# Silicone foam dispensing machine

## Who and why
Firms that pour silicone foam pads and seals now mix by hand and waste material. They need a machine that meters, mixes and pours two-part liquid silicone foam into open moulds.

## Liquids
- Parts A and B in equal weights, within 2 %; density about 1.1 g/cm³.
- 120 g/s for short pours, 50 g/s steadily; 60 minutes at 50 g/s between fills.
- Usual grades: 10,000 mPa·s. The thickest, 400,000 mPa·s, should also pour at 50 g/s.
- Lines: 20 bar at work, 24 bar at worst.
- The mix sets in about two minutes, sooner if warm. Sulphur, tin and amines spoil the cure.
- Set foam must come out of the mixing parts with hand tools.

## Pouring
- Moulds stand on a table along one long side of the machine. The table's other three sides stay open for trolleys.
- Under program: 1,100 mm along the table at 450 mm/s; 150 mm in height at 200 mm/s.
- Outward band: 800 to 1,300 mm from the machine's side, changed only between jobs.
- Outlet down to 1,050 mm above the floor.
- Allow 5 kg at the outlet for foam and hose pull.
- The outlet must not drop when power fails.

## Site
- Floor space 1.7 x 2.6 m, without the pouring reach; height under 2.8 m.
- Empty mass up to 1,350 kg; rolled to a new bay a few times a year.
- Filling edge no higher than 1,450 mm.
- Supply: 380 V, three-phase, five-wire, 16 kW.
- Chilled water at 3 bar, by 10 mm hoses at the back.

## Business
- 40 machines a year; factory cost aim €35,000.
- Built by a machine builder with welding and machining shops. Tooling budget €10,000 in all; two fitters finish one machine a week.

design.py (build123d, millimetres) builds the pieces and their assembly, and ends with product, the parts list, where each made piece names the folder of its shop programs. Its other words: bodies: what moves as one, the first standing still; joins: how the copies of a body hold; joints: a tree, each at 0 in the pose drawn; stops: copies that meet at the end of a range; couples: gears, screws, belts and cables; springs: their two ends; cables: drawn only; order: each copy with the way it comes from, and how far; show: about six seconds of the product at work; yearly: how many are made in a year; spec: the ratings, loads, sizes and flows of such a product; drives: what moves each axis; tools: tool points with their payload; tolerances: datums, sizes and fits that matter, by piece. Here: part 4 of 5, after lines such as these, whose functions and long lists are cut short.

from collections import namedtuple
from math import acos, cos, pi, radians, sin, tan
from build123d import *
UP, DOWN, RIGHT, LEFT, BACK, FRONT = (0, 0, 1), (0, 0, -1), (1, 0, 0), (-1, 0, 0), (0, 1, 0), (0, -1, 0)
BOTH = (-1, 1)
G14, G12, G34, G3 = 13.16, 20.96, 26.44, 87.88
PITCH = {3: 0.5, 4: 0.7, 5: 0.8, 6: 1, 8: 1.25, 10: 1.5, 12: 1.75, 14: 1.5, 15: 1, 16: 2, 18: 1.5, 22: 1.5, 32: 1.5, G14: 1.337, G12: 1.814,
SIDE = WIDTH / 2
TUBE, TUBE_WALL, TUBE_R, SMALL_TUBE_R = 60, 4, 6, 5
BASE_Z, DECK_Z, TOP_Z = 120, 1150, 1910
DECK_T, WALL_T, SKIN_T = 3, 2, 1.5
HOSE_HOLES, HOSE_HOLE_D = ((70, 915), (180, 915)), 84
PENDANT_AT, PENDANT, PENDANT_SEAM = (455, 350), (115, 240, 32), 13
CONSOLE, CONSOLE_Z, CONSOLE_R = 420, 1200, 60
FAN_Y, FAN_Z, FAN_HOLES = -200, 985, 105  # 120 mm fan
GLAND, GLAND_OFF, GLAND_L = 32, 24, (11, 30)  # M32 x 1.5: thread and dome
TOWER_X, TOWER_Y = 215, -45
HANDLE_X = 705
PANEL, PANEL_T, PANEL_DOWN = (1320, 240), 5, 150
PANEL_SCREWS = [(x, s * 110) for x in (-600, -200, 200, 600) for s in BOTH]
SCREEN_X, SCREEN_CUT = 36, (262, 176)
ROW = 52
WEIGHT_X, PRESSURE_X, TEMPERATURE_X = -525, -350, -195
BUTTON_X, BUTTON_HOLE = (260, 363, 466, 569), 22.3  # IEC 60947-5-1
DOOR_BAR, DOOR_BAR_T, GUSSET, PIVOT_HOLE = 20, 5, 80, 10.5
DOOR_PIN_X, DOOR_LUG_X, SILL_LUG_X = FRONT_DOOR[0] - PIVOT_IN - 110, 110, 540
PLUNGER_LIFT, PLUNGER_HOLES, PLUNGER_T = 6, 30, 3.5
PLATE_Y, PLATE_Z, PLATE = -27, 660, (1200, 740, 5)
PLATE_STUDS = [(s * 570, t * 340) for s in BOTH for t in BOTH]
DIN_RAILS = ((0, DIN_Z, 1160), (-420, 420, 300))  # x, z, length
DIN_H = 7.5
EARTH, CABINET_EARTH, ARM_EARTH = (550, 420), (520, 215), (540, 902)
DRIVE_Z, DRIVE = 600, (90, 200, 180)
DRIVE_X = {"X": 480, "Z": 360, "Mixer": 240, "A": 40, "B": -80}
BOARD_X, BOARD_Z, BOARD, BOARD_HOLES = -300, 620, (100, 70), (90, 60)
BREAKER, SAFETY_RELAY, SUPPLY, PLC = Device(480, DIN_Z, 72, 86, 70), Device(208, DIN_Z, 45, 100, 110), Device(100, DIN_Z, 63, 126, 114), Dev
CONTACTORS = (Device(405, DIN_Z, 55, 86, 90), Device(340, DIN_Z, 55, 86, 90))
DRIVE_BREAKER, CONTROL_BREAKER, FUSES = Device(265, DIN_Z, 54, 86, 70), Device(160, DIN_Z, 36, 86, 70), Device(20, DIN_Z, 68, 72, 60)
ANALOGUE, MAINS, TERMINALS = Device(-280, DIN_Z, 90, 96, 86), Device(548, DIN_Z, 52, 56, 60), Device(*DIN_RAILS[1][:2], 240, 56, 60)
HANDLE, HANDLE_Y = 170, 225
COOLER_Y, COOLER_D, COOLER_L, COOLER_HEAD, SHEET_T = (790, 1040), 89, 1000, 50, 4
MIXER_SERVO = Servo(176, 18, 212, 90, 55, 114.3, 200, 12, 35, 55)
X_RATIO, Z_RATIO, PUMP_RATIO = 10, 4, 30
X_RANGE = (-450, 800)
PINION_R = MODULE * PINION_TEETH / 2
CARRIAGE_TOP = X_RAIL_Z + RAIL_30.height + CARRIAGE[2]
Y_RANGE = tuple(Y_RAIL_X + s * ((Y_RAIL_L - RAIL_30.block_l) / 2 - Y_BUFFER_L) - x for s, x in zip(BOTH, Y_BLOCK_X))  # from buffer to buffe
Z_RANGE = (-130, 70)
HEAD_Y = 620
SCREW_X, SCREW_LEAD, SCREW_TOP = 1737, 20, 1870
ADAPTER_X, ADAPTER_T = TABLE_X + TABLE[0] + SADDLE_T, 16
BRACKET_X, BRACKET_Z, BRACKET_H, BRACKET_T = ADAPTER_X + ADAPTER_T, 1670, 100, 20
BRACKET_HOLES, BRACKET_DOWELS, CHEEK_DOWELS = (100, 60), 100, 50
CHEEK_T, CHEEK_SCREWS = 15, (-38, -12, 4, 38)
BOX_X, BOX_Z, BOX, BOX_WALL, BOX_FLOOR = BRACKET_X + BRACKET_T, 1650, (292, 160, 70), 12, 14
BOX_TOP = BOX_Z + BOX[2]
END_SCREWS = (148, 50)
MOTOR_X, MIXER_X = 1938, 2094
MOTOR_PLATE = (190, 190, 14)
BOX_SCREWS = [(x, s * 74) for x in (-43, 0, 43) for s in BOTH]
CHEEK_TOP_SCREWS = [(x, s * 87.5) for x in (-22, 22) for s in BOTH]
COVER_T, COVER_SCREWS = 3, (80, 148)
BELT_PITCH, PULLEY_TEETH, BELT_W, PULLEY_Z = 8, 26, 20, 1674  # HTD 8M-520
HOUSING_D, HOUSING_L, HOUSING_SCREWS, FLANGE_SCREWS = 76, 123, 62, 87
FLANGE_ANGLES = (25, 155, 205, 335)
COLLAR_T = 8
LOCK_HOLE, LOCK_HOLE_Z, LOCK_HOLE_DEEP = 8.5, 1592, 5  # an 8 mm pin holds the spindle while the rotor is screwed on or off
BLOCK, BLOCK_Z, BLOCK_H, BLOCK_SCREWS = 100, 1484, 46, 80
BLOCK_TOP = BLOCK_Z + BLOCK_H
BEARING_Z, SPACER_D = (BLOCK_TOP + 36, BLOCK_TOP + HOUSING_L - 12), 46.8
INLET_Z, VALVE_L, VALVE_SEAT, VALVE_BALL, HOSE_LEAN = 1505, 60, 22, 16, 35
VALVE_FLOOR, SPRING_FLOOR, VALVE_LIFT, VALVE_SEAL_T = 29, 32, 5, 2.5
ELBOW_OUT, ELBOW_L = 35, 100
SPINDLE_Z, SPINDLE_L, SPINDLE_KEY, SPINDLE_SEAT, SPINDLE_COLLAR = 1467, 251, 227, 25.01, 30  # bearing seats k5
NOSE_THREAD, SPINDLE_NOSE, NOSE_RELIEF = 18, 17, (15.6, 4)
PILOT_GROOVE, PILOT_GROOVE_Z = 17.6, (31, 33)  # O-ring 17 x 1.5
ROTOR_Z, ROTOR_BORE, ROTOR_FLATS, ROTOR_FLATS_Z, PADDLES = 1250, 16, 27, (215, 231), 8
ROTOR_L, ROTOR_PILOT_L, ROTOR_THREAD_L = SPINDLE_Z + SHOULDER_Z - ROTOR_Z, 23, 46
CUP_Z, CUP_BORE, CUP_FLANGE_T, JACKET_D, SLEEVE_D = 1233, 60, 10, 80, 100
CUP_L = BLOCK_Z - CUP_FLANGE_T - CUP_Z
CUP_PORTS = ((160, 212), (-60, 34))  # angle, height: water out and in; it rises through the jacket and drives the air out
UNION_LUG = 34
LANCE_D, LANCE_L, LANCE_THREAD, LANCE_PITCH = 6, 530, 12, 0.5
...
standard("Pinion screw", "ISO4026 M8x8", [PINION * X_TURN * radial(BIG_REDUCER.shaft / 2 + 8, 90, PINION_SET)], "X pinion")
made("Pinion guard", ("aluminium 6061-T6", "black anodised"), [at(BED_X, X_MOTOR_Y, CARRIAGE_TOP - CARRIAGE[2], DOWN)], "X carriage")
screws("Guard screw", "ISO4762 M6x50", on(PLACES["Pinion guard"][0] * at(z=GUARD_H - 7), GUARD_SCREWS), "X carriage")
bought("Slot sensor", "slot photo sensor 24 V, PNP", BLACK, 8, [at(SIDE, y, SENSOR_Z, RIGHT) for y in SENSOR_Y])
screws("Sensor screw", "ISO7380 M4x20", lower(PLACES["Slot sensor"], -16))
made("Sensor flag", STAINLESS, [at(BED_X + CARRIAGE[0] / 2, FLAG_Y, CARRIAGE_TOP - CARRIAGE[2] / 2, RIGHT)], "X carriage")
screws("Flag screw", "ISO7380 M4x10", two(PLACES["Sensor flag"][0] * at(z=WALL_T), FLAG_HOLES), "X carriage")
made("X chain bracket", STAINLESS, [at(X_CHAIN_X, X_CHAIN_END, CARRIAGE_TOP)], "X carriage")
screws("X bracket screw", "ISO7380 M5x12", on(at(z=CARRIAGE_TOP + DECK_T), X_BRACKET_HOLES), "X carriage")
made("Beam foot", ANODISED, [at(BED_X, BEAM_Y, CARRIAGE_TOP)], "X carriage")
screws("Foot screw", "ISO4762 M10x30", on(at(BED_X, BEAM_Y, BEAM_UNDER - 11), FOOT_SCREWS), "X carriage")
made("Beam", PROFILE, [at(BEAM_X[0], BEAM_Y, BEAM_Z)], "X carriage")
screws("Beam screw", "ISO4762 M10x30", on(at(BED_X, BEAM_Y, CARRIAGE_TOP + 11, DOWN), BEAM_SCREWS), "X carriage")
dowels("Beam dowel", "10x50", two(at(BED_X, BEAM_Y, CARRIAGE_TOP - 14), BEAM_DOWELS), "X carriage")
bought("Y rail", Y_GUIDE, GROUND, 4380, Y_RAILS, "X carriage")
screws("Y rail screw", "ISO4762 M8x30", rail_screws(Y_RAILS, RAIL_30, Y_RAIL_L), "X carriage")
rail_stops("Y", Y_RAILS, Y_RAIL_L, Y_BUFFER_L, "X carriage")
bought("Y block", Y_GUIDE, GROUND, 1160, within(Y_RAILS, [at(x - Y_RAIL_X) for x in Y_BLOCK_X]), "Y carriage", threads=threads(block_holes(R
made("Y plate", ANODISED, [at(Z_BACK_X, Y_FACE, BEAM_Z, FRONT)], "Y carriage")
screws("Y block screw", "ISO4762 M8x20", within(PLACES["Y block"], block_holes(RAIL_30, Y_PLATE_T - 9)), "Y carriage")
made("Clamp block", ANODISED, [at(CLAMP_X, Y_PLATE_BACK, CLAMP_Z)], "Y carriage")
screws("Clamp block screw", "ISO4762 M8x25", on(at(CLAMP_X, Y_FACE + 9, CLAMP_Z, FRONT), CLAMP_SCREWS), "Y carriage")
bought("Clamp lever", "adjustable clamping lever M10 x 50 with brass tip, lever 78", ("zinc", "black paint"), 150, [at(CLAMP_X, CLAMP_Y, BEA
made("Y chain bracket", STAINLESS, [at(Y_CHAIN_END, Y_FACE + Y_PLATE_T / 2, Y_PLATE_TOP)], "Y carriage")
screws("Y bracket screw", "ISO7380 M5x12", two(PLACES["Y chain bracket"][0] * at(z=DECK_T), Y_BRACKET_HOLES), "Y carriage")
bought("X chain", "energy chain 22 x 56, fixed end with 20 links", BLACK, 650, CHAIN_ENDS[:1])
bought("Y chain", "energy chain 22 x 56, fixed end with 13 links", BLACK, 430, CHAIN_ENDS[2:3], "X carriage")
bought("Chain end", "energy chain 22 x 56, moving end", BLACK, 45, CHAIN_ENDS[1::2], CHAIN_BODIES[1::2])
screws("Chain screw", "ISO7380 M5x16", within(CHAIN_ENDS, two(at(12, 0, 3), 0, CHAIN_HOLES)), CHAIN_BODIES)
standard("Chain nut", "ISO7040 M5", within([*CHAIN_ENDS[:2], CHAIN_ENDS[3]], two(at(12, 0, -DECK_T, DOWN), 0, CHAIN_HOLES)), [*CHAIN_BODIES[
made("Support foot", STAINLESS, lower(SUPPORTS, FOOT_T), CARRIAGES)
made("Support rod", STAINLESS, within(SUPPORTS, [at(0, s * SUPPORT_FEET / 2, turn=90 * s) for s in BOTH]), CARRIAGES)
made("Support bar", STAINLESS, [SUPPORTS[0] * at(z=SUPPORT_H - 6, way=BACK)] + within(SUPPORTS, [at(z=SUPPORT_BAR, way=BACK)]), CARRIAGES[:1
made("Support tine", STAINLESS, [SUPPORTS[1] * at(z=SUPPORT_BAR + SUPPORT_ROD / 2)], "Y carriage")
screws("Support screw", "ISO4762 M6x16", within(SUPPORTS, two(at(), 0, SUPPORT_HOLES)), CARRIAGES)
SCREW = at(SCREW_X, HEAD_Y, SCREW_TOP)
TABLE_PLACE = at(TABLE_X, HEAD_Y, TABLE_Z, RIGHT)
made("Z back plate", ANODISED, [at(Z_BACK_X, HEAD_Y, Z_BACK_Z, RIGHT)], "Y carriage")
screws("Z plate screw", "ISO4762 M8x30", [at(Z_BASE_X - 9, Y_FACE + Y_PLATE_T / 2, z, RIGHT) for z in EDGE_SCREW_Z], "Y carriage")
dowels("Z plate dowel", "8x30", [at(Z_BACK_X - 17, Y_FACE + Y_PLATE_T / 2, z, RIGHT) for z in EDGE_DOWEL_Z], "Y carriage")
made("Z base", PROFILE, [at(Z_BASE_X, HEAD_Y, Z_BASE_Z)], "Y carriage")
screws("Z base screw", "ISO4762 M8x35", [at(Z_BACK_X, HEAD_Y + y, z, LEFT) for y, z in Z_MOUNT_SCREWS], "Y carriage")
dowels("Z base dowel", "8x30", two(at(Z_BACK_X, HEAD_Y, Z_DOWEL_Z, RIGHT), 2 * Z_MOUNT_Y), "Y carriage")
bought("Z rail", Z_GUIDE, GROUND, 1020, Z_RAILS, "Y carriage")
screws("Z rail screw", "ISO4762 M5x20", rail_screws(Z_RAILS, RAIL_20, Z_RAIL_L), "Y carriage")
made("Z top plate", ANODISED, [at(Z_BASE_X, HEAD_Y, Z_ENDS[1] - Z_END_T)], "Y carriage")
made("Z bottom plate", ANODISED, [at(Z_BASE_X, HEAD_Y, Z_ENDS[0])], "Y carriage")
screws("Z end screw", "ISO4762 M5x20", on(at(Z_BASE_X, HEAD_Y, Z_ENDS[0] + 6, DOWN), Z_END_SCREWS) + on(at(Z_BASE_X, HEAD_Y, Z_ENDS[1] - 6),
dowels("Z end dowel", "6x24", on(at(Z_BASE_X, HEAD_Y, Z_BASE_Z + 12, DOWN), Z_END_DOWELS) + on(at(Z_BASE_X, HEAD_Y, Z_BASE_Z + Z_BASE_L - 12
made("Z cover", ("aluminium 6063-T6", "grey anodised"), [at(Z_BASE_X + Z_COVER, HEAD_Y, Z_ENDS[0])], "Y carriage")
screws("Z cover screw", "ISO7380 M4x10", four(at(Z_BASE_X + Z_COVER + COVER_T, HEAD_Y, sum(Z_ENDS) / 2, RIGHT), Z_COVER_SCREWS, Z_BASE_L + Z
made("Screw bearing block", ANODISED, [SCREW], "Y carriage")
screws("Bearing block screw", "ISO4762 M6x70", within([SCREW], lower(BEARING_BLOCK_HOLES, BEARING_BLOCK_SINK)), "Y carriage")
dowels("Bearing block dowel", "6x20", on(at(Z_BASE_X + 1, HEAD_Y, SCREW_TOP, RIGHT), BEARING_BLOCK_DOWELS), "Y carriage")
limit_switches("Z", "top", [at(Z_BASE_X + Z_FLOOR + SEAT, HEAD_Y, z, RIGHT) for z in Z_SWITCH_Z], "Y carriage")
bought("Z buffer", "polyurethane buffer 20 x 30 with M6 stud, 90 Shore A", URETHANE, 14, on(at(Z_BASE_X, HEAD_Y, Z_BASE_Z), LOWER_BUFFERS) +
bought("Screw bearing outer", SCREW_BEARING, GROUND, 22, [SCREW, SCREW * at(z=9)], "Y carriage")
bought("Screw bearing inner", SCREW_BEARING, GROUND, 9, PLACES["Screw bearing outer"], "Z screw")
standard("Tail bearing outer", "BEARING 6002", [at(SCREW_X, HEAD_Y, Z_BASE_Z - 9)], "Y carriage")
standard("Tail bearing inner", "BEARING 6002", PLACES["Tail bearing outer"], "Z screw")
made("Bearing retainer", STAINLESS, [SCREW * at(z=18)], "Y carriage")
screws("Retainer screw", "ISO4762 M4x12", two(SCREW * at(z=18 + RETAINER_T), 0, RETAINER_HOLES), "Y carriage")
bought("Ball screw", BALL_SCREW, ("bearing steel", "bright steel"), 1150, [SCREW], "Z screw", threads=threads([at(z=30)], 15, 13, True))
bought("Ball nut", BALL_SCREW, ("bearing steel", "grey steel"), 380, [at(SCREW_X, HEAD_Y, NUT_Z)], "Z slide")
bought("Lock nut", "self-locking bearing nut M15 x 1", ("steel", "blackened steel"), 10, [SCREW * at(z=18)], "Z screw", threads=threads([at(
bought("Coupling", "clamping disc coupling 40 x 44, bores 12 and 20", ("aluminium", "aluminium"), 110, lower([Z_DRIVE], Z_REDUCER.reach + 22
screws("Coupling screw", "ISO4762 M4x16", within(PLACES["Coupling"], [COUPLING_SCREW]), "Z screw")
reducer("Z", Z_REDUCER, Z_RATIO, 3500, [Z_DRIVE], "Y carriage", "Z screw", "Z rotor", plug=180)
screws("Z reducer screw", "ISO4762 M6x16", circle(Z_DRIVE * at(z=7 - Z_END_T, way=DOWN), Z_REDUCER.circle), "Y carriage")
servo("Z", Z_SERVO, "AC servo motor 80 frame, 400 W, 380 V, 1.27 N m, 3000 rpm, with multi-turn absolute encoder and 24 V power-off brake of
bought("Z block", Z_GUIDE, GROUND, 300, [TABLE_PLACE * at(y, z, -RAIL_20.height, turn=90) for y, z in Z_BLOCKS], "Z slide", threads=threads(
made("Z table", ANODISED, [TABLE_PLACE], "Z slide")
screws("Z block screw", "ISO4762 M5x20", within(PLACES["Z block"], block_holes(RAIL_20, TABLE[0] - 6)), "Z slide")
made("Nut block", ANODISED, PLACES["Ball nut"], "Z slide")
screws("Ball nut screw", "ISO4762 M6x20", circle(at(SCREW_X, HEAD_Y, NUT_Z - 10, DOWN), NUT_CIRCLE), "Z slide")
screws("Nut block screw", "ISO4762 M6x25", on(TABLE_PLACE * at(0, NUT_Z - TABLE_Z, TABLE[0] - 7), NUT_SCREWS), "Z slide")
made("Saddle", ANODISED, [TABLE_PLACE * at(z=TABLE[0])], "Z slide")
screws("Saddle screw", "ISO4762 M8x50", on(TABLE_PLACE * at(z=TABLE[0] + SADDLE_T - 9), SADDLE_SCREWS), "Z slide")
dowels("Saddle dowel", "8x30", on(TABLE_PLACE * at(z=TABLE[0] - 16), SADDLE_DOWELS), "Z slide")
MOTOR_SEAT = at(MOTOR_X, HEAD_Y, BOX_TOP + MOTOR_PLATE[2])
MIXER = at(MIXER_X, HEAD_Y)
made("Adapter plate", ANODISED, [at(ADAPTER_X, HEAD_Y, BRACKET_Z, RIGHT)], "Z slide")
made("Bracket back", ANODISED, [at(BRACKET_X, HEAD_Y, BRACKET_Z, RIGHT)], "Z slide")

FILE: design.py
screws("Bracket screw", "ISO4762 M10x50", four(at(BOX_X - 11, HEAD_Y, BRACKET_Z, RIGHT), *BRACKET_HOLES), "Z slide")
dowels("Bracket dowel", "8x50", two(at(ADAPTER_X - 20, HEAD_Y, BRACKET_Z, RIGHT), BRACKET_DOWELS), "Z slide")
made("Bracket cheek", ANODISED, [at(BRACKET_X, HEAD_Y + s * (BOX[1] + CHEEK_T) / 2, BRACKET_Z, FRONT) for s in BOTH], "Z slide")
screws("Cheek screw", "ISO4762 M8x25", [at(BRACKET_X + BRACKET_T / 2, HEAD_Y + s * (BOX[1] / 2 + CHEEK_T), BRACKET_Z + z, (0, s, 0)) for s in BOTH for z in CHEEK_SCREWS], "Z slide")
dowels("Cheek dowel", "6x24", [pin for s in BOTH for pin in two(at(BRACKET_X + BRACKET_T / 2, HEAD_Y + s * (BOX[1] / 2 - 12), BRACKET_Z, (0, s, 0)), 0, CHEEK_DOWELS)], "Z slide")
made("Motor plate", ANODISED, lower([MOTOR_SEAT], MOTOR_PLATE[2]), "Z slide")
screws("Motor plate screw", "ISO4762 M6x20", on(MOTOR_SEAT * at(z=-7), CHEEK_TOP_SCREWS + BOX_SCREWS), "Z slide")
made("Belt box", ANODISED, [MIXER * at(z=BOX_Z)], "Z slide")
made("Belt cover", SHEET_ALU, [MIXER * at(z=BOX_TOP)], "Z slide")
made("Box end", SHEET_ALU, [at(BOX_X + BOX[0], HEAD_Y, BOX_Z + BOX[2] / 2, RIGHT)], "Z slide")
screws("Box cover screw", "ISO7380 M4x10", four(MIXER * at(z=BOX_TOP + COVER_T), *COVER_SCREWS) + four(PLACES["Box end"][0] * at(z=COVER_T), *END_SCREWS), "Z slide")
servo("Mixer", MIXER_SERVO, "AC servo motor 176 frame, high inertia, 2 kW, 380 V, 9.5 N m, 2000 rpm, with encoder", 19000, "ISO4762 M10x35", [MOTOR_SEAT], "Z slide", "mixer rotor", washer=4)
bought("Motor washer", "thick hardened washer 10.5 x 18 x 4", PLATED, 5, lower(PLACES["Mixer servo screw"], 4), "Z slide")
PULLEY_THREAD = threads([radial(27, 90, 34)], 6, 9)
bought("Motor pulley", "timing pulley HTD 8M, 26 teeth, 20 mm belt, bore 35, keyway, no flanges", ("steel", "blackened steel"), 500, [at(MOTOR_X, HEAD_Y, PULLEY_Z)], "mixer rotor", threads=PULLEY_THREAD)
bought("Spindle pulley", "timing pulley HTD 8M, 26 teeth, 20 mm belt, bore 25, keyway", ("steel", "blackened steel"), 700, [MIXER * at(z=PULLEY_Z)], "mixer", threads=PULLEY_THREAD)
standard("Pulley screw", "ISO4026 M6x10", [PLACES[name][0] * radial(d / 2 + 10, 90, 34) for name, d in (("Motor pulley", MIXER_SERVO.shaft), ("Spindle pulley", 25))], ["mixer rotor", "mixer"])
bought("Belt", "timing belt round-tooth 8 mm, 20 wide, endless, 520 long, 65 teeth", RUBBER, 60, [at((MOTOR_X + MIXER_X) / 2, HEAD_Y, PULLEY_Z + 4)], "Z slide")
made("Bearing housing", STAINLESS, [MIXER * at(z=BLOCK_TOP)], "Z slide")
screws("Housing screw", "ISO4762 M6x20", circle(MIXER * at(z=BOX_Z + BOX_FLOOR), HOUSING_SCREWS), "Z slide")
made("Housing collar", ANODISED, [MIXER * at(z=BOX_Z, way=DOWN)], "Z slide")
screws("Collar screw", "ISO4762 M6x20", within(PLACES["Housing collar"], four(at(z=COLLAR_T), BLOCK_SCREWS, BLOCK_SCREWS)), "Z slide")
screws("Housing flange screw", "ISO4762 M5x16", circle(MIXER * at(z=BLOCK_TOP + 6), FLANGE_SCREWS, FLANGE_ANGLES), "Z slide")
standard("Spindle bearing outer", "BEARING 6005", [MIXER * at(z=z) for z in BEARING_Z], "Z slide")
standard("Spindle bearing inner", "BEARING 6005", PLACES["Spindle bearing outer"], "mixer")
made("Bearing spacer", STAINLESS, [MIXER * at(z=BEARING_Z[1], way=DOWN)], "Z slide")
standard("Spacer screw", "ISO4026 M6x10", [MIXER * radial(SPACER_D / 2 + 10, 180, LOCK_HOLE_Z)], "Z slide")
bought("Shaft seal", "rubber-cased rotary pressure seal with sprung PTFE lip, 24 x 37 x 7, packed with grease", ("rubber FKM", "black rubber"), 9, [MIXER * at(z=BLOCK_TOP + z) for z in (3, -4)], "Z slide")
made("Spindle", ("stainless steel 420", "stainless steel"), [MIXER * at(z=SPINDLE_Z)], "mixer", threads=threads([FLIP], NOSE_THREAD, SPINDLE_NOSE, True) + threads([at(z=SPINDLE_L)], 14, 14))
bought("Spindle key", "parallel key DIN 6885 A 8 x 7 x 28", ("steel C45", "bright steel"), 12, [MIXER * at(z=SPINDLE_Z) * KEY_SEAT], "mixer")
standard("Rotor seal", "ORING 17x1.5", [MIXER * at(z=SPINDLE_Z + sum(PILOT_GROOVE_Z) / 2)], "mixer", material="rubber FKM")
made("Rotor tube", STAINLESS, [MIXER * at(z=ROTOR_Z)], "mixer", threads=threads([at(z=ROTOR_L - ROTOR_PILOT_L - 1)], NOSE_THREAD, ROTOR_THREAD_L - ROTOR_PILOT_L - 1))
made("Rotor tip", STAINLESS, PLACES["Rotor tube"], "mixer")
made("Paddle", STAINLESS, [MIXER * at(z=ROTOR_Z + 10 + 28 * k, turn=30 * k) for k in range(PADDLES)], "mixer")
UNION = "rotary union for water, two passages, M14 x 1.5"
UNION_PLACE = MIXER * at(z=SPINDLE_Z + SPINDLE_L)
bought("Union body", UNION, BRASS, 430, [UNION_PLACE], "Z slide", threads=threads([at(z=92)], LANCE_D, LANCE_THREAD, pitch=LANCE_PITCH))
bought("Union fitting", UNION, STAINLESS, 110, [UNION_PLACE], "Z slide")
bought("Union rotor", UNION, STAINLESS, 130, [UNION_PLACE], "mixer", threads=threads([at()], 14, 11, True))
screws("Union screw", "ISO7380 M4x6", [MIXER * at(-UNION_LUG, 0, BOX_TOP + 2 * COVER_T)], "Z slide")
made("Water lance", STAINLESS, [UNION_PLACE * at(z=92, way=DOWN)], "Z slide", threads=threads([FLIP], LANCE_D, LANCE_THREAD, True, LANCE_PITCH))
made("Head block", STAINLESS, [MIXER * at(z=BLOCK_Z)], "Z slide", threads=threads(BLOCK_PORTS, G34, 14))
standard("Housing O-ring", "ORING 54x3", [MIXER * at(z=BLOCK_TOP - 1.15)], "Z slide", material="rubber FKM")
VALVES = within(PLACES["Head block"], BLOCK_PORTS)
bought("Valve seal", "stainless and FKM bonded washer G3/4, 27 x 35 x 2.5", STAINLESS, 7, VALVES, "Z slide")
made("Ball stop", STAINLESS, lower(VALVES, BLOCK / 2 - VALVE_FLOOR), "Z slide")
made("Valve body", STAINLESS, lower(VALVES, -VALVE_SEAL_T), "Z slide", threads=threads([at(z=-3)], G34, 9, True) + threads([at(z=VALVE_L)], G34, 15))
standard("Valve ball", f"BALL {VALVE_BALL}", lower(VALVES, BLOCK / 2 - BALL_OUT), ["valve A", "valve B"], material="stainless steel", finish="stainless steel")
made("Valve spring", STAINLESS, lower(VALVES, BLOCK / 2 - SPRING_FLOOR), "Z slide")
bought("Head elbow", ELBOW, PLATED, 650, [valve * at(z=VALVE_L, turn=90 + s * HOSE_LEAN) for s, valve in zip(BOTH, PLACES["Valve body"])], "Z slide", threads=threads([at()], G34, 12, True))
CUP = MIXER * at(z=CUP_Z)
made("Cup liner", STAINLESS, [CUP], "Z slide")
made("Cup jacket", STAINLESS, [CUP], "Z slide")
made("Cup flange", STAINLESS, [CUP * at(z=CUP_L)], "Z slide")
made("Nozzle", STAINLESS, [CUP], "Z slide")
made("Cup nipple", STAINLESS, [CUP * radial(JACKET_D / 2 - 2, *port) for port in CUP_PORTS], "Z slide", folder="water_nipple")
bought("Cup insulation", "closed-cell foam pipe insulation 80 x 10", ("foam", "black foam"), 40, [CUP], "Z slide")
standard("Cup O-ring", "ORING 72x3", [MIXER * at(z=BLOCK_Z - 1.15)], "Z slide", material="rubber FKM")
screws("Cup screw", "ISO4762 M8x55", four(MIXER * at(z=BLOCK_TOP), BLOCK_SCREWS, BLOCK_SCREWS), "Z slide")

# Console and electrics
PLATE_FACE = at(0, PLATE_Y, 0, FRONT)
made("Electrical plate", ("mild steel S235", "zinc steel"), [PLATE_FACE * Pos(0, PLATE_Z)])
bought("Plate standoff", "hexagon standoff M8 x 20, male and female", PLATED, 20, on(at(0, -WALL_T, PLATE_Z, FRONT), PLATE_STUDS), threads=threads([at()], 8, 12, True) + threads([at(z=20)], 8, 14))
standard("Standoff nut", "ISO4032 M8", within(PLACES["Plate standoff"], [at(z=-WALL_T, way=DOWN)]))
screws("Plate screw", "ISO7380 M8x16", on(PLATE_FACE * Pos(0, PLATE_Z), PLATE_STUDS))
bought("Long DIN rail", "DIN rail 35 x 7.5, 1160 long", PLATED, 400, [PLATE_FACE * Pos(*DIN_RAILS[0][:2])])
bought("Short DIN rail", "DIN rail 35 x 7.5, 300 long", PLATED, 105, [PLATE_FACE * Pos(*DIN_RAILS[1][:2])])
screws("DIN rail screw", "ISO7380 M5x8", [hole for x, z, length in DIN_RAILS for hole in two(PLATE_FACE * Pos(x, z, 1), length - 24)])


def clipped(*devices):
    return [PLATE_FACE * Pos(device.x, device.z, DIN_H) for device in devices]


bought("Mains terminals", "mains inlet terminals for DIN rail, 5 poles, 10 mm2, 380 V 57 A", GREY, 110, clipped(MAINS))
bought("Main breaker", "circuit breaker and main switch, 4 poles, 400 V 40 A", GREY, 480, clipped(BREAKER))
bought("Drive breaker", "circuit breaker, 3 poles, 400 V 20 A", GREY, 360, clipped(DRIVE_BREAKER))
bought("Control breaker", "circuit breaker, 2 poles, 220 V 6 A", GREY, 240, clipped(CONTROL_BREAKER))
bought("Contactor", "contactor, 3 poles, 400 V 40 A, coil 24 V", GREY, 520, clipped(*CONTACTORS))
bought("Safety relay", "safety relay, two channels, 24 V, three instant contacts and two delayed by 0.3 s", ("abs", "yellow plastic"), 350, clipped(SAFETY_RELAY))
bought("Power supply", "DIN rail power supply 220 V to 24 V 10 A, fused", ("aluminium", "aluminium"), 1000, clipped(SUPPLY))
bought("Branch fuses", "DIN rail fuse terminals with 0 V terminals, 24 V: one of 4 A, four of 2 A, one of 1 A", GREY, 160, clipped(FUSES))
bought("PLC", "PLC with EtherCAT master, 24 V, 32 in, 24 out", ("abs", "dark grey plastic"), 700, clipped(PLC))
bought("Analogue module", "analogue input module, 8 channels, 24 V", ("abs", "dark grey plastic"), 300, clipped(ANALOGUE))
bought("Terminal strip", "DIN rail terminal blocks, 2.5 mm2, 14 groups", GREY, 400, clipped(TERMINALS))
DRIVES = [PLATE_FACE * Pos(x, DRIVE_Z) for x in DRIVE_X.values()]
bought("Axis drive", "servo drive 380 V 1 kW, 11 A peak, with safe torque off and 24 V control supply", ("abs", "dark grey plastic"), 2200, DRIVES[:2])
bought("Process drive", "servo drive 380 V 2 kW, 21 A peak, with safe torque off and 24 V control supply", ("abs", "dark grey plastic"), 2600, DRIVES[2:])
screws("Drive screw", "ISO7380 M5x10", within(DRIVES, two(at(z=4), 0, DRIVE[1] + 20)))
bought("Earth lug", "ring terminal M6, 10 mm2", ("copper", "tin"), 6, [PLATE_FACE * Pos(*EARTH), at(CABINET_EARTH[0], -WALL_T, CABINET_EARTH[1], FRONT, 180)])
standard("Earth screw", "ISO7380 M6x12", lower(PLACES["Earth lug"], -1.5))
standard("Earth nut", "ISO4032 M6", [lug * at(z=-t, way=DOWN) for lug, t in zip(PLACES["Earth lug"], (PLATE[2], WALL_T))])
BONDED = ["frame", "frame", *DOOR_NAMES[4:], "X carriage"]  # the coat is masked under each lug
BONDS = [at(s * SILL_LUG_X, TUBE / 2 - CONSOLE - CATCH_OFF, BASE_Z + TUBE, turn=90 * s) for s in BOTH] + within(DOOR_BARS[8::2], [at(DOOR_LUG_X, 0, DOOR_BAR_T, turn=-90)]) + [at(*ARM_EARTH, CARRIAGE_TOP, turn=-90)]
bought("Bonding lug", "ring terminal M4, 4 mm2", ("copper", "tin"), 6, BONDS, BONDED)
standard("Bonding screw", "ISO7380 M4x6", lower(BONDS, -1.5), BONDED)

bought("Board standoff", "hexagon standoff M3 x 10, male and female", BRASS, 2, four(PLATE_FACE * Pos(BOARD_X, BOARD_Z), *BOARD_HOLES), threads=threads([at()], 3, 6, True) + threads([at(z=10)], 3, 7))
made("Relay board", ("FR4", "green"), [PLATE_FACE * Pos(BOARD_X, BOARD_Z, 10)])
screws("Board screw", "ISO7380 M3x6", lower(PLACES["Board standoff"], -11.6))

FANS = [at(s * SIDE, FAN_Y, FAN_Z, (s, 0, 0)) for s in BOTH]
bought("Fan", "fan 120 x 38, 24 V 6 W", BLACK, 300, [FANS[0] * at(z=-SKIN_T - 38), FANS[1] * at(z=-SKIN_T, way=DOWN)], threads=threads(four(FLIP, FAN_HOLES, FAN_HOLES), 4, 38))  # in on the left, out on the right
bought("Fan grille", "fan guard 120", BLACK, 50, FANS)
screws("Fan screw", "ISO7380 M4x16", within(FANS, four(at(z=6), FAN_HOLES, FAN_HOLES)))
CABLE_PORTS = within(PLACES["Cable pocket"], [at(GLAND_OFF, way=DOWN)])
CABLE_GLAND = "black cable gland M32 x 1.5, for 11 to 21 mm"
bought("Gland", CABLE_GLAND, BLACK, 28, CABLE_PORTS[:1], threads=threads([at()], GLAND, GLAND_L[0], True))
bought("Supply inlet", CABLE_GLAND, BLACK, 28, CABLE_PORTS[1:], threads=threads([at()], GLAND, GLAND_L[0], True))
bought("Gland nut", "gland lock nut M32 x 1.5", BLACK, 5, within(PLACES["Cable pocket"], [at(GLAND_OFF, 0, SKIN_T)]), threads=threads([at(z=7)], GLAND, 7))
bought("Console handle", "tubular handle, 170 between M8 holes", ("aluminium", "black paint"), 200, [SLOPE_PLACE * at(s * HANDLE_X, -PANEL_DOWN, turn=90) for s in BOTH], threads=threads(two(FLIP, HANDLE), 8, 16))
screws("Handle screw", "ISO7380 M8x16", within(PLACES["Console handle"], two(at(z=-SKIN_T, way=DOWN), HANDLE)))
TOWER = "signal tower 60 mm, three colours, 24 V 3 W"
TOWER_PLACE = at(TOWER_X, TOWER_Y, CONSOLE_Z)
bought("Tower base", TOWER, ("abs", "aluminium"), 150, [TOWER_PLACE], threads=threads([at()], 22, 14, True))
bought("Tower lamps", TOWER, ("abs", "white plastic"), 50, [TOWER_PLACE])
bought("Tower lens", TOWER, ("pc", "clear"), 140, [TOWER_PLACE])
bought("Tower nut", "panel nut M22 x 1.5", GREY, 4, [TOWER_PLACE * at(z=-SKIN_T, way=DOWN)], threads=threads([at(z=6)], 22, 6))
TEACHING = "hand-held teach pendant with display, keypad and two-channel stop button, 24 V 3 W"
bought("Pendant back", TEACHING, ("abs", "#c8552a plastic"), 200, [at(*PENDANT_AT, DECK_Z + DECK_T)])
bought("Pendant front", TEACHING, ("abs", "dark grey plastic"), 300, PLACES["Pendant back"])
bought("Pendant stop", TEACHING, ("pa6", "red plastic"), 5, PLACES["Pendant back"])

made("Control panel", ("aluminium 5052-H32", "black paint"), [PANEL_PLACE])
screws("Panel screw", "ISO4762 M4x6", [PANEL_PLACE * at(x, y, -PANEL_T - SKIN_T, DOWN) for x, y in PANEL_SCREWS])
SCREEN, WEIGHER, GAUGE, CONTROLLER = "colour touchscreen 10.1 inch, 24 V 8 W", "weighing indicator 96 x 48, 24 V", "pressure indicator 96 x 48 with limit contact, 24 V", "temperature controller 48 x 48, 24 V"
bought("Touchscreen", SCREEN, ("abs", "dark grey plastic"), 950, [PANEL_PLACE * Pos(SCREEN_X, 0)])
bought("Screen glass", SCREEN, ("glass", "#9aa6ad plastic"), 80, PLACES["Touchscreen"])
bought("Weight display", WEIGHER, ("abs", "white plastic"), 200, two(PANEL_PLACE * Pos(WEIGHT_X, 0), 0, 2 * ROW))
bought("Weight window", WEIGHER, ("acrylic", "black plastic"), 3, PLACES["Weight display"])
bought("Pressure display", GAUGE, ("abs", "black plastic"), 200, two(PANEL_PLACE * Pos(PRESSURE_X, 0), 0, 2 * ROW))
bought("Pressure window", GAUGE, ("acrylic", "#b0605a plastic"), 3, PLACES["Pressure display"])
bought("Temperature controller", CONTROLLER, GREY, 120, two(PANEL_PLACE * Pos(TEMPERATURE_X, 0), 0, 2 * ROW))
bought("Temperature window", CONTROLLER, ("acrylic", "dark grey plastic"), 2, PLACES["Temperature controller"])
UPPER, LOWER = ([PANEL_PLACE * Pos(x, y) for x in BUTTON_X] for y in (ROW, -ROW))
BUTTON, SELECTOR, STOP = "push button 22 mm, 24 V, 1 NO", "selector switch 22 mm, 24 V, 1 NO", "emergency stop switch with metal collar, 22 mm, latching mushroom, 2 NC"
SWITCH_THREAD = threads([at()], 22, 20, True)
bought("Button", BUTTON, ("zinc", "chrome"), 35, [UPPER[0], LOWER[2], LOWER[3], LOWER[1], UPPER[2]], threads=SWITCH_THREAD)
bought("Green cap", BUTTON, ("pc", "#5fcf9a plastic"), 2, PLACES["Button"][:3])
bought("Yellow cap", BUTTON, ("pc", "yellow plastic"), 2, PLACES["Button"][3:4])
bought("Black cap", BUTTON, BLACK, 2, PLACES["Button"][4:])
bought("Selector", SELECTOR, ("zinc", "chrome"), 35, [UPPER[1], LOWER[0]], threads=SWITCH_THREAD)
bought("Red knob", SELECTOR, ("pc", "red plastic"), 4, UPPER[1:2])
bought("Black knob", SELECTOR, BLACK, 4, LOWER[:1])
bought("Stop button", STOP, ("zinc", "chrome"), 42, UPPER[3:], threads=SWITCH_THREAD)
bought("Stop head", STOP, ("pa6", "red plastic"), 14, UPPER[3:])
bought("Switch nut", "panel nut M22 x 1.5", GREY, 4, within(UPPER + LOWER, [at(z=-PANEL_T, way=DOWN)]), threads=threads([at(z=6)], 22, 6))


# ---------------------------------------------------------------- joins


def every(*names):
    """All copies of these pieces; a name that ends in a number is that one copy."""
    return [copy for name in names for copy in ([f"{name}-{k + 1}" for k in range(len(PLACES[name]))] if name in PLACES else [name])]


def share(k, count, *names):
    """The copies that belong to the k-th of count like sub-assemblies."""
    return [copy for name in names for size in [len(PLACES[name]) // count] for copy in every(name)[k * size:(k + 1) * size]]


def place_of(copy):
    name, _, number = copy.rpartition("-")
    return PLACES[name][int(number) - 1]


def joined(how, many, few):
    """Shares the copies in many out evenly among those in few."""
    many, few = (every(names) if isinstance(names, str) else every(*names) for names in (many, few))
    return [[copy, few[k * len(few) // len(many)], how] for k, copy in enumerate(many)]


def numbered(name, *numbers):
    return [f"{name}-{n}" for n in numbers]


INNER_POSTS = ["Duct post", "Inner post"]
CONSOLE_SIDES = ["Left console side", "Right console side"]
DIN_DEVICES = ["Mains terminals", "Main breaker", "Drive breaker", "Control breaker", "Contactor", "Safety relay", "Power supply", "Branch fuses", "PLC", "Analogue module"]
INSTRUMENTS = ["Touchscreen", "Weight display", "Pressure display", "Temperature controller"]
WELDS = [  # MAG on the cabinet, stitched on its sheets; TIG on stainless steel
    (numbered("Cross rail", 1, 2, 3, 4, 5), numbered("Outer post", 1, 2, 3, 1, 3)),
    (numbered("Cross rail", 1, 2, 3, 4, 5), numbered("Cabinet post", 1, 2, 3, 1, 3)),
    (numbered("Door rail", 1, 5, 1, 5, 2, 6, 2, 6), numbered("Cabinet post", 1, 2, 2, 3)),
    (numbered("Door rail", 3, 7, 3, 7, 4, 8, 4, 8), numbered("Outer post", 1, 2, 2, 3)),
    (numbered("Door rail", 5, 7, 6, 8), numbered("Cross rail", 6, 7)),
    ("Floor bearer", numbered("Cross rail", 1, 3)),
    ("Floor bearer", "Cross rail-2"),
    ("Floor bearer", "Floor"),
    ("Castor pad", ["Cabinet post", "Outer post"]),
    (["End prop", "End prop", "Middle prop"], numbered("Cross rail", 1, 3, 4, 5, 2)),
    (numbered("Door rail", 5, 6, 7, 8) + numbered("Cross rail", 4, 5) + ["Middle prop"] + INNER_POSTS, "Deck"),
    ("Top tie", "Outer post"),
    ("Top tie", INNER_POSTS),
    (numbered("Outer post", 1, 2, 2, 3), ["Sensor rail", "Top rail-3"]),
    (["Duct post"] + numbered("Inner post", 1, 1, 2), numbered("Top rail", 1, 2)),
    (["Sensor rail", "Top rail"], "Rail bed"),
    ("Chain tray", "Top rail-1"),
    ("Chain tray", "Top rail-2"),
    (["Outer post-3", "Cabinet post-3"], "Rear wall"),
    (["Outer post-1", "Cabinet post-1", "Console floor", "Console top"] + CONSOLE_SIDES, "Partition"),
    *[(CONSOLE_SIDES, name) for name in ("Sill", "Header", "Console top")],
    ("Cable pocket", CONSOLE_SIDES),
    ("Door gusset", ["Side door", "Left front door", "Right front door"]),
    ("Side door bar", "Side door"),
    ("Front door bar", ["Left front door", "Right front door"]),
    *[(name, "Tank cone") for name in ("Tank shell", "Tank outlet", "Tank leg")],
    *[(name, "Tank shell") for name in ("Tank rim", "Tank ferrule", "Tank socket")],
    ("Tank foot", "Tank leg"),
    ("Tube sheet", "Cooler shell"),
    ("Cooler tube", numbered("Tube sheet", 1, 3)),
    ("Cooler tube", numbered("Tube sheet", 2, 4)),
    ("Cooler head", "Tube sheet"),
    ("Cooler nipple", "Cooler shell"),
    ("Support rod", "Support foot"),
    (numbered("Support rod", 1, 2, 1, 2, 3, 4), "Support bar"),
    ("Support tine", "Support bar-3"),
    (["Paddle", "Rotor tip"], "Rotor tube"),
    (["Cup jacket", "Cup flange", "Nozzle"], "Cup liner"),
    ("Cup nipple", "Cup jacket"),
]
DOWELLED = {"Beam": "Beam foot", "Z plate": "Y plate", "Z base": "Z back plate", "Z end": "Z base", "Bearing block": "Z base", "Saddle": "Z table", "Bracket": "Saddle", "Cheek": "Bracket back"}
JOINS = [
    *[join for many, few in WELDS for join in joined("weld", many, few)],
    *joined("glue", "Lid gasket", "Tank rim"),
    *joined("glue", "Cooler insulation", "Cooler shell"),
    *joined("glue", "Cup insulation", "Cup jacket"),
    *joined("glue", "Union rotor", "Spindle"),  # locking sealant in the thread: the mixer's way of turning would undo it
    *joined("crimp", "Hinge nut", numbered("Door rail", 1, 5, 2, 6, 3, 7, 4, 8) + ["Sill", "Header"] * 2),
    *joined("crimp", "Cell nut", numbered("Floor bearer", 1, 1, 2, 3, 3, 4)),
    *joined("crimp", "Cooler nut", "Floor"),
    *joined("glue", ["X buffer", "Y buffer"], ["X stop", "Y stop"]),
    *[join for pin, piece in DOWELLED.items() for join in joined("press", f"{pin} dowel", piece)],
    *joined("press", "Shaft seal", "Bearing housing"),
    *joined("press", "Spindle bearing inner", "Spindle"),
    *joined("press", "Tail bearing inner", "Ball screw"),
    *joined("clamp", "Coupling", "Ball screw"),
    *joined("snap", ["Hose grommet", "Deck grommet"], "Deck"),
    *joined("snap", "Wall grommet", "Partition"),
    *joined("snap", "Door pull", "Side door"),
    *joined("snap", "Lock case", "Right front door"),
    *joined("snap", INSTRUMENTS, "Control panel"),
    *joined("snap", DIN_DEVICES, "Long DIN rail"),
    *joined("snap", "Terminal strip", "Short DIN rail"),
    *joined("rests", "Pendant back", "Deck"),
]


# ---------------------------------------------------------------- order of assembly


def put(way, travel, *names):
    return [{"put": every(*names), "from": list(way), "travel": travel}]


def led(path, *names):
    return [{"put": every(*names), "path": [list(move) for move in path]}]


def axial(*names, travel=60, sense=1):
    """Each copy comes in along its own axis."""
    ways = {}
    for copy in every(*names):
        ways.setdefault(tuple(sense * v + 0.0 for v in axis_of(place_of(copy))), []).append(copy)
    return [{"put": group, "from": list(way), "travel": travel} for way, group in ways.items()]


def singly(*names, travel=60):
    """One copy after the other, where the cabinet leaves little room."""
    return [step for copy in every(*names) for step in axial(copy, travel=travel)]


def reached(ways, *names):
    """Through a door opening; ways(side) are the moves for the first (-1) and the second (1) half of the copies."""
    group = every(*names)
    return [step for k, copy in enumerate(group) for step in led(ways(BOTH[2 * k // len(group)]), copy)]


def wrapped(*names):  # the belt is bent over a flange, and the insulation is slit and glued shut
    return [{"put": every(*names), "in_place": "wound"}]


def aside(name, first, *steps):
    return [{"group": name, "steps": [{"put": every(*first)}, *sum(steps, [])]}]


def pump_line(k):
    """Weighing plate, pump, cooler and tank of part A (0) or B (1)."""
    part = "AB"[k]

    def own(*names):
        return share(k, 2, *names)

    return sum([
        aside(f"cooler {part}", own("Cooler shell"), axial(*own("Cooler nipple")), axial(*own("Tube sheet")), axial(*own("Cooler tube"), travel=COOLER_L + 60), axial(*own("Cooler head")),
              wrapped(*own("Cooler insulation")), axial(*own("Temperature probe", "Bleed plug")), axial(*numbered("Line elbow", 3 + 2 * k, 4 + 2 * k))),
        led([(0, 0, 20), (1500, 0, 0)], f"@cooler {part}"), singly(*own("Cooler screw"), travel=30),
        put(UP, 100, *own("Load cell")), axial(*own("Cell screw")),
        led([(0, 0, 20), (-1500, 0, 0)], *own("Weighing plate")), axial(*own("Weighing screw")),
        aside(f"pump {part}", own("Pump casing", "Pump stator", "Pump rotor", "Pump bearing outer", "Pump bearing inner", "Pump seal"), put(LEFT, 100, *own("Pump reducer", "Pump reducer output", "Pump reducer input")), singly(*own("Pump flange screw")),
              put(LEFT, 100, *own("Pump servo", "Pump servo rotor")), axial(*own("Pump servo screw"), travel=200), axial(*own("Pressure sensor", "Relief valve"), f"Line elbow-{k + 1}"), axial(*own("Bypass elbow")),
              put(UP, 100, *own("Tank valve", "Tank valve disc")), axial(*own("Tank valve screw"), travel=100)),
        led([(0, 0, 20), (-1500, 0, 0)], f"@pump {part}"), axial(*own("Pump screw")),
        aside(f"tank {part}", own("Tank cone"), put(DOWN, 100, *own("Tank outlet")), put(UP, 100, *own("Tank shell")), axial(*own("Tank ferrule", "Tank socket")), put(UP, 100, *own("Tank rim")),
              put(DOWN, 450, *own("Tank leg")), put(DOWN, 50, *own("Tank foot")), put(UP, 50, *own("Lid gasket")), axial(f"Port plug-{k + 1}", *own("Breather"))),
        put(UP, 1100, *own("Tank shim")), put(UP, 1100, f"@tank {part}"), *[reached(lambda s: [(0, 0, 30), (0, 15 * s, 0), (-1100, 0, 0)], *own(name)) for name in ("Tank washer", "Tank screw")],
        aside(f"lid {part}", own("Lid"), put(UP, 50, *own("Lid handle")), axial(*own("Lid screw"))),
        put(UP, 100, f"@lid {part}"),
    ], [])


def hung_door(k):
    leaf = every("Side door", "Left front door", "Right front door")[k]
    out = axis_of(DOORS[k])
    fittings = put(out, 50, f"Door pull-{k + 1}") if k < 4 else put(out, 50, "Lock case", "Lock cam") + singly("Lock tongue", "Tongue screw") if k == 5 else []
    fittings += singly(f"Bonding lug-{k - 1}", f"Bonding screw-{k - 1}") if k >= 4 else []
    bars = every("Side door bar", "Front door bar")[2 * k:2 * k + 2]
    return aside(DOOR_NAMES[k], [leaf], put([-v for v in out], 50, *bars, *share(k, len(DOORS), "Door gusset")), fittings) + put(out, 100, f"@{DOOR_NAMES[k]}") + put(out, 100, f"Hinge shim-{k + 1}") + singly(*share(k, len(DOORS), "Hinge pin"), travel=30)


SLOPE_UP = axis_of(PANEL_PLACE)
ORDER = sum([
    [{"put": every("Outer post")}],
    put(LEFT, 100, *numbered("Cross rail", 1, 2, 3, 4, 5)), put(LEFT, 100, "Cabinet post"),
    put(LEFT, 100, *numbered("Door rail", 1, 2, 5, 6)), put(RIGHT, 100, *numbered("Door rail", 3, 4, 7, 8)),
    put(DOWN, 100, "Floor bearer"), put(DOWN, 50, "Castor pad"), put(UP, 1800, "Floor"),
    put(FRONT, 100, "End prop-1"), put(BACK, 100, "End prop-2"), put(UP, 1000, "Middle prop"), put(UP, 100, "Cross rail-6", "Cross rail-7"), put(UP, 800, "Deck"),
    put(UP, 100, *INNER_POSTS), put(UP, 100, "Top tie"), put(UP, 100, "Sensor rail", "Top rail"), put(UP, 50, "Rail bed"), put(LEFT, 100, "Chain tray"),
    put(BACK, 50, "Rear wall"), put(FRONT, 50, "Partition"), put(FRONT, 50, *CONSOLE_SIDES), axial("Cable pocket", sense=-1), put(DOWN, 50, "Console floor"), put(FRONT, 100, "Sill", "Header"), put(UP, 150, "Console top"),
    put(DOWN, 50, "Castor body", "Castor adjuster", "Castor foot", "Castor wheel"), axial("Hose grommet", "Deck grommet", "Wall grommet", travel=30),
    singly("Hinge nut", "Cell nut", "Cooler nut"), singly("Earth lug-2", "Earth screw-2"), led([(0, 200, 0), (400, 0, 0)], "Earth nut-2"),
    axial("Plate standoff"), reached(lambda s: [(0, 200, 0), (400 * s, 0, 0)], "Standoff nut"),
    put(FRONT, 100, "Manifold"), axial("Manifold screw"), axial("Hose tail", "Water valve"), axial("Port plug-3", "Port plug-4", travel=20),
    pump_line(0), pump_line(1),

    put(UP, 50, "X rail"), axial("X rail screw"), put(FRONT, 950, "X block"), put(UP, 50, "Rack"), axial("Rack screw"),
    put(FRONT, 100, *numbered("X buffer", 1, 3)), put(BACK, 100, *numbered("X buffer", 2, 4)), axial("X stop", "X limit switch"), axial("X stop screw", "X switch screw"),
    aside("carriage", ["X carriage"], axial("Pinion guard", "Striker"), axial("Guard screw", "Striker screw")),
    put(UP, 80, "@carriage"), axial("X block screw"), axial("Slot sensor", "Sensor flag"), axial("Sensor screw", "Flag screw"), axial("X chain bracket"), axial("X bracket screw"), singly("Bonding lug-5", "Bonding screw-5"),
    aside("beam foot", ["Beam foot"], axial("Beam dowel")),
    aside("beam", ["Beam"], put(DOWN, 50, "@beam foot"), axial("Beam screw"), put(FRONT, 60, "Y rail"), axial("Y rail screw"), put(RIGHT, 400, "Y block"),
          put(LEFT, 400, *numbered("Y buffer", 1, 3)), put(RIGHT, 100, *numbered("Y buffer", 2, 4)), axial("Y stop"), axial("Y stop screw")),
    put(UP, 100, "@beam"), axial("Foot screw", travel=200),
    aside("X drive", ["X reducer", "X reducer output", "X reducer input"], put(DOWN, 80, "X drive mount"), axial("X reducer screw"), put(DOWN, 80, "Pinion"), axial("Pinion screw"),
          put(UP, 80, "X servo", "X servo rotor"), axial("X servo screw", travel=170)),
    put(UP, 250, "@X drive"), axial("X mount screw"),
    put(FRONT, 50, "Y plate"), axial("Y block screw"),
    aside("Y clamp", ["Clamp block"], put(DOWN, 60, "Clamp lever")), put(DOWN, 220, "@Y clamp"), axial("Clamp block screw"),
    axial("Y chain bracket"), axial("Y bracket screw"), axial("X chain", "Y chain", "Chain end"), axial("Chain screw"), singly("Chain nut", travel=15),
    axial("Z plate dowel"), put(RIGHT, 50, "Z back plate"), axial("Z plate screw", "Z base dowel"),
    aside("ball screw", ["Ball screw", "Ball nut"], put(UP, 280, "Nut block"), axial("Ball nut screw", *numbered("Z buffer", 3, 4)), put(UP, 110, "Screw bearing block"),
          *[put(UP, 70, f"Screw bearing outer-{n}", f"Screw bearing inner-{n}") for n in (1, 2)], put(DOWN, 70, "Tail bearing outer", "Tail bearing inner"),
          axial("Bearing retainer"), axial("Lock nut"), axial("Retainer screw"), axial("Coupling"), axial("Coupling screw")),
    aside("Z drive", ["Z reducer", "Z reducer output", "Z reducer input"], put(DOWN, 60, "Z top plate"), axial("Z reducer screw"), put(UP, 60, "Z servo", "Z servo rotor"), axial("Z servo screw", travel=130)),
    aside("Z module", ["Z base"], axial("Z end dowel", "Bearing block dowel", "Z limit switch", travel=80), axial("Z switch screw", travel=80),
          put(RIGHT, 60, "Z rail"), axial("Z rail screw"), put(UP, 400, "Z block"), put(RIGHT, 100, "@ball screw"), axial("Bearing block screw", travel=100),
          put(DOWN, 50, "Z bottom plate"), axial(*numbered("Z buffer", 1, 2)), put(UP, 60, "@Z drive"), axial("Z end screw"), put(RIGHT, 50, "Z table"), axial("Z block screw", "Nut block screw", "Saddle dowel"),
          put(RIGHT, 50, "Z cover"), axial("Z cover screw"), put(RIGHT, 50, "Saddle"), axial("Saddle screw", "Bracket dowel")),
    put(RIGHT, 150, "@Z module"), axial("Z base screw"),
    aside("X support", ["Support foot-1"], put(UP, 50, *numbered("Support rod", 1, 2)), put(RIGHT, 50, *numbered("Support bar", 1, 2))), put(UP, 50, "@X support"),
    aside("Z support", ["Support foot-2"], put(UP, 50, *numbered("Support rod", 3, 4)), put(RIGHT, 50, "Support bar-3"), put(UP, 150, "Support tine")), put(UP, 50, "@Z support"), singly("Support screw"),

    put(RIGHT, 50, "Adapter plate"), put(RIGHT, 50, "Bracket back"), axial("Bracket screw", "Cheek dowel"), put(FRONT, 50, "Bracket cheek-1"), put(BACK, 50, "Bracket cheek-2"), axial("Cheek screw"),
    aside("spindle", ["Spindle"], put(DOWN, 100, "Spindle bearing outer-1", "Spindle bearing inner-1"), put(UP, 160, "Bearing spacer"), put(UP, 100, "Spindle bearing outer-2", "Spindle bearing inner-2"), axial("Spindle key")),
    aside("rotor", ["Rotor tube"], put(DOWN, 30, "Rotor tip"), *[put(UP, 270, paddle) for paddle in every("Paddle")]),
    aside("cup", ["Cup liner"], put(DOWN, 260, "Cup jacket"), axial("Cup nipple"), put(UP, 30, "Cup flange"), put(DOWN, 30, "Nozzle"), wrapped("Cup insulation"), put(UP, 30, "Cup O-ring")),
    aside("belt box", ["Belt box"], axial("Housing collar"), axial("Collar screw")),
    aside("head", ["Bearing housing"], put(UP, 200, "@spindle"), axial("Spacer screw"), put(DOWN, 70, "Shaft seal-1"), put(DOWN, 70, "Shaft seal-2"), put(DOWN, 70, "Housing O-ring"), put(DOWN, 70, "Head block"), axial("Housing flange screw"),
          axial("Ball stop"), axial("Valve spring"), axial("Valve ball", "Valve seal"), axial("Valve body"), axial("Head elbow"), put(DOWN, 50, "Rotor seal"), put(DOWN, 50, "@rotor"), put(DOWN, 270, "@cup"), axial("Cup screw"),
          put(UP, 100, "@belt box"), axial("Housing screw"), put(UP, 70, "Spindle pulley"), axial("Pulley screw-2", travel=20)),
    put(RIGHT, 200, "@head"), wrapped("Belt"), put(UP, 50, "Motor plate"), axial("Motor plate screw"),
    aside("mixer motor", ["Mixer servo", "Mixer servo rotor"], put(DOWN, 60, "Motor pulley"), axial("Pulley screw-1")), put(UP, 100, "@mixer motor"), axial("Motor washer", travel=250), axial("Mixer servo screw", travel=250),
    axial("Belt cover", "Box end"), axial("Box cover screw"),
    aside("union", ["Union body", "Union fitting", "Union rotor"], put(DOWN, 120, "Water lance")), put(UP, 460, "@union"), axial("Union screw"),

    put(BACK, 50, "Duct"), axial("Duct screw"),
    aside("electrical plate", ["Electrical plate"], axial("Long DIN rail", "Short DIN rail"), axial("DIN rail screw"), axial(*DIN_DEVICES, "Terminal strip"), axial("Board standoff"), axial("Relay board"), axial("Board screw"),
          axial("Axis drive", "Process drive", "Earth lug-1"), axial("Drive screw", "Earth screw-1"), axial("Earth nut-1")),
    axial("Gland", "Supply inlet", "Fan grille", "Console handle"), reached(lambda s: [(-200 * s, 0, 0), (0, -500, -200)], "Fan"), axial("Gland nut", "Fan screw"), reached(lambda s: [[-25 * v for v in SLOPE_UP], (-200 * s, 0, 0), (0, 0, -250), (0, -500, 0)], "Handle screw"), put(UP, 50, "Tower base", "Tower lamps", "Tower lens"), axial("Tower nut"),
    put(FRONT, 450, "@electrical plate"), axial("Plate screw"),
    singly("Door catch", "Hinge washer", "Catch screw", *numbered("Bonding lug", 1, 2), *numbered("Bonding screw", 1, 2)),
    *[hung_door(k) for k in reversed(range(len(DOORS)))], *[led([(0, 0, 20), (0, 150, 0), (0, 0, 1100)], *names) for names in (["Plunger case", "Plunger pin"], ["Plunger screw"])],  # hinge pins and plunger go in while the doors stand open
    aside("control panel", ["Control panel"], put(SLOPE_UP, 100, *INSTRUMENTS, "Screen glass", "Weight window", "Pressure window", "Temperature window"),
          put(SLOPE_UP, 70, "Button", "Green cap", "Yellow cap", "Black cap", "Selector", "Red knob", "Black knob", "Stop button", "Stop head"), axial("Switch nut")),
    put(SLOPE_UP, 120, "@control panel"), axial("Panel screw", travel=10), put(UP, 100, "Pendant back", "Pendant front", "Pendant stop"),
], [])


# ---------------------------------------------------------------- joints


def joint(name, kind, parent, place, axis=None, moves=None, **more):
    return {"name": name, "type": kind, "on": parent, "moves": moves or name, "at": list(place.position), "axis": list(axis or axis_of(place)), **more}


def geared(name, drive, ratio, copy, n=1):
    return {"follows": name, "drive": drive, "ratio": ratio, "between": [f"{copy} reducer input-{n}", f"{copy} reducer output-{n}"], "unit": True}


DOOR_SWING = [131] * 4 + [129] * 2
UNLOCKED = [{}] * 4 + [{"after": {"lock cam": 90, "door pin": PLUNGER_LIFT}}, {"after": {"lock cam": 90}}]  # the pin holds the left door to the sill, the lock the right door to the left
JOINTS = [
    joint("X", "slide", "frame", PLACES["X carriage"][0], BACK, "X carriage", range=X_RANGE),
    joint("X pinion", "hinge", "X carriage", X_DRIVE),
    joint("X rotor", "hinge", "X carriage", PLACES["X servo"][0]),
    joint("Y", "slide", "X carriage", PLACES["Y plate"][0], RIGHT, "Y carriage", range=Y_RANGE, after={"Y clamp": -180}, holds_by=["Clamp lever-1", "Beam-1"]),
    joint("Y clamp", "screw", "Y carriage", PLACES["Clamp lever"][0], range=[-25 * 360, 0], pitch=PITCH[10], comes_out=True),
    joint("Z", "slide", "Y carriage", TABLE_PLACE, UP, "Z slide", range=Z_RANGE),
    joint("Z screw", "hinge", "Y carriage", SCREW),
    joint("Z rotor", "hinge", "Y carriage", PLACES["Z servo"][0]),
    joint("mixer", "hinge", "Z slide", PLACES["Spindle pulley"][0]),
    joint("mixer rotor", "hinge", "Z slide", PLACES["Motor pulley"][0]),
    *[joint(f"pump {part}", "hinge", "frame", place) for part, place in zip("AB", PUMP_DRIVES)],
    *[joint(f"pump {part} rotor", "hinge", "frame", place) for part, place in zip("AB", PLACES["Pump servo"])],
    *[joint(f"valve {part}", "slide", "Z slide", place, range=[-VALVE_LIFT, 0], holds_by="load") for part, place in zip("AB", PLACES["Valve ball"])],
    *[joint(f"tank valve {part}", "hinge", "frame", PLACES["Tank valve"][k] * VALVE_STEM, range=[0, 90], holds_by=[f"Tank valve disc-{k + 1}", f"Tank valve-{k + 1}"]) for k, part in enumerate("AB")],
    *[joint(f"lid {part}", "slide", "frame", place, UP, range=[0, 80], loose=True) for part, place in zip("AB", PLACES["Lid"])],
    *[joint(name, "hinge", "frame", place, (0, 0, -up), range=[0, swing], holds_by="hand", **more) for name, (place, _, _, up), swing, more in zip(DOOR_NAMES, LEAVES, DOOR_SWING, UNLOCKED)],
    joint("door pin", "slide", DOOR_NAMES[4], PLACES["Plunger pin"][0], range=[0, PLUNGER_LIFT], holds_by=["Plunger pin-1", "Plunger case-1"]),
    joint("lock cam", "hinge", DOOR_NAMES[5], PLACES["Lock cam"][0], range=[0, 90], holds_by=["Lock cam-1", "Lock case-1"]),
]  # an open door is held by hand, a shut one by its magnet
COUPLES = [
    {"follows": "X pinion", "drive": "X", "ratio": -180 / (pi * PINION_R), "between": ["Pinion-1", "Rack-1"]},
    geared("X rotor", "X pinion", X_RATIO, "X"),
    {"follows": "Z screw", "drive": "Z", "ratio": -360 / SCREW_LEAD, "between": ["Ball screw-1", "Ball nut-1"], "unit": True},
    geared("Z rotor", "Z screw", Z_RATIO, "Z"),
    {"follows": "mixer rotor", "drive": "mixer", "between": ["Motor pulley-1", "Spindle pulley-1"], "belt": "Belt-1"},
    geared("pump A rotor", "pump A", PUMP_RATIO, "Pump"),
    geared("pump B rotor", "pump B", PUMP_RATIO, "Pump", 2),
]


# ---------------------------------------------------------------- hoses and cables

BLUE_HOSE, BLACK_HOSE, FLEX, WIRE, EARTH_WIRE = "#1010d8 plastic", "black rubber", "black rubber", "grey plastic", "yellow green plastic"


def spot(place, x=0, y=0, z=0):
    return (place * Pos(x, y, z)).position


def lug_tail(place):
    return spot(place, 0, -24, 4)


def point(body, where, way):
    return [body, [round(v, 1) for v in Vector(where)], [round(v, 3) for v in Vector(way).normalized()]]


def laid(r, *corners, body="frame"):
    """Straight runs from corner to corner, with bends of radius r."""
    corners = [Vector(corner) for corner in corners]
    runs = [b - a for a, b in zip(corners, corners[1:])]
    points = [point(body, corners[0], runs[0])]
    for k, (corner, a, b) in enumerate(zip(corners[1:], runs, runs[1:])):
        back = min(r * tan(radians(a.get_angle(b) / 2)), a.length * (0.95 if k == 0 else 0.48), b.length * (0.95 if k == len(runs) - 2 else 0.48))
        points += [point(body, corner - a.normalized() * back, a), point(body, corner + b.normalized() * back, b)] if back > 1 else []
    return points + [point(body, corners[-1], runs[-1])]


def hung(start, end, *spans):
    """A free curve from one point to another; a span is a body and the places on it that the curve passes."""
    marks = [(start[0], Vector(start[1])), *[(body, Vector(where)) for body, *places in spans for where in places], (end[0], Vector(end[1]))]
    return [point(body, b, (b - a).normalized() + (c - b).normalized()) for (_, a), (body, b), (_, c) in zip(marks, marks[1:], marks[2:])] + [end]


def into(body, place, z=0):
    """The end of a cable that enters a fitting along its axis."""
    return point(body, spot(place, z=z), -Vector(axis_of(place)))


def cable(d, finish, through):
    return {"d": d, "finish": finish, "through": through}


def tie(body, r, along, *centres):
    """A cable tie round the hoses or cables of radius r that run along one way through these centres."""
    first, second = Vector(centres[0]), Vector(centres[1])
    plane = Plane(sum(map(Vector, centres), Vector()) / len(centres), x_dir=(second - first).cross(Vector(along)), z_dir=along)
    flat = [plane.to_local_coords(Vector(centre)) for centre in centres]
    u, v = (max(abs(value) for value in values) + r + 1.5 for values in ([each.X for each in flat], [each.Y for each in flat]))
    return cable(3, "white plastic", laid(r, *[plane.from_local_coords(corner) for corner in ((u, 0), (u, v), (-u, v), (-u, -v), (u, -v), (u, 0))], body=body))


def hoses():
    mouths = [spot(place * HOSE_LEG, z=ELBOW_L) for place in PLACES["Line elbow"]]
    bypass = [spot(place * HOSE_LEG, z=ELBOW_L) for place in PLACES["Bypass elbow"]]
    low, high = [(-20, 890, 1510), (-14, 926, 1510), (14, 885, 1510), (20, 920, 1510)], [(12, 864, 2028), (15, 912, 2028), (47, 871, 2015), (48, 900, 2015)]  # A, B, water out and in, where they are tied
    crest = [(950, 690, 2508), (950, 792, 2474), (950, 718, 2452), (950, 762, 2395)]
    arches = [
        (("frame", low[0]), ("X carriage", high[0], (452, 757, 2411), crest[0]), ("Y carriage", (1670, 565, 2452)), ("Z slide", (1951, 520, 2363), (2165, 490, 2209), (2269, 475, 2001), (2239, 473, 1791))),
        (("frame", low[1]), ("X carriage", high[1], (452, 855, 2405), crest[1]), ("Y carriage", (1670, 690, 2440)), ("Z slide", (1955, 675, 2380), (2220, 660, 2230), (2350, 680, 1965), (2300, 705, 1785))),  # in front of the beam when the head is run in
    ]
    # Silicone: tank valve > pump > cooler > check valve in the head. Above 22 bar the relief valve returns it to the pump's suction side.
    for k, s in enumerate(BOTH):
        pump, inlet, outlet = mouths[k], mouths[2 + 2 * k], mouths[3 + 2 * k]
        relief, suction = bypass[2 * k:2 * k + 2]
        deck = Vector(HOSE_HOLES[0][0], HOSE_HOLES[0][1] + s * 18, DECK_Z + 10)
        yield cable(33, BLUE_HOSE, laid(150, pump, pump + (0, 0, 170), inlet + (0, 0, 170), inlet))
        yield cable(33, BLUE_HOSE, laid(200, relief, relief - (90, 0, 0), suction + (170, 0, 0), suction))
        rise = laid(200, outlet, outlet + (0, 0, 180), (-330, deck.Y, 720), (deck.X, deck.Y, 780), deck)
        yield cable(33, BLUE_HOSE, rise + hung(rise[-1], into("Z slide", PLACES["Head elbow"][k] * HOSE_LEG, ELBOW_L), *arches[k]))

    # Water: supply manifold > valve > union > lance > rotor > union > cup jacket, from its foot to its top > return manifold; each cooler has its own valve too.
    tails = [spot(place, z=30) for place in PLACES["Hose tail"]]
    valves = [spot(place, z=70) for place in PLACES["Water valve"]]
    nipples = [spot(place, z=25) for place in PLACES["Cooler nipple"]]
    for start, end in ((valves[1], nipples[1]), (valves[2], nipples[3]), (tails[2], nipples[0]), (tails[0], nipples[2])):
        yield cable(22, BLACK_HOSE, laid(80, start, (start.X, end.Y, start.Z), (end.X, end.Y, start.Z), end))
    x, y = HOSE_HOLES[1]
    back, feed = (laid(100, start, (start.X, 1120, start.Z), (x - s * 10, y + s * 14, start.Z), (x - s * 10, y + s * 14, DECK_Z + 10)) for s, start in zip(BOTH, (tails[1], valves[0])))
    cup_out, cup_in = PLACES["Cup nipple"]
    yield cable(28, BLACK_HOSE, back + hung(back[-1], into("Z slide", cup_out, 25), ("frame", low[2]), ("X carriage", high[2], (452, 790, 2401), crest[2]), ("Y carriage", (1670, 572, 2402)),
                                            ("Z slide", (1890, 515, 2210), (2020, 478, 1937), (2035, 478, 1694), (2000, 530, 1565), (1935, 610, 1500), (1962, 664, 1450))))
    yield cable(28, BLACK_HOSE, feed + hung(feed[-1], into("Z slide", UNION_PLACE, 130), ("frame", low[3]), ("X carriage", high[3], (452, 821, 2401), crest[3]), ("Y carriage", (1670, 645, 2440)),
                                            ("Z slide", (1947, 620, 2255), (2078, 620, 2050))))
    start = point("Z slide", spot(cup_in, z=25), axis_of(cup_in))
    yield cable(28, BLACK_HOSE, [start] + hung(start, into("Z slide", UNION_PLACE * UNION_PORT), ("Z slide", (2125, 440, 1370), (2110, 405, 1539), (2160, 435, 1700))))
    yield tie("frame", 16.5, UP, *low)
    yield tie("X carriage", 16.5, (0.4, 0, 1), *high)
    for pair in (crest[::2], crest[1::2]):
        yield tie("X carriage", 16.5, (1, -0.15, 0), *pair)
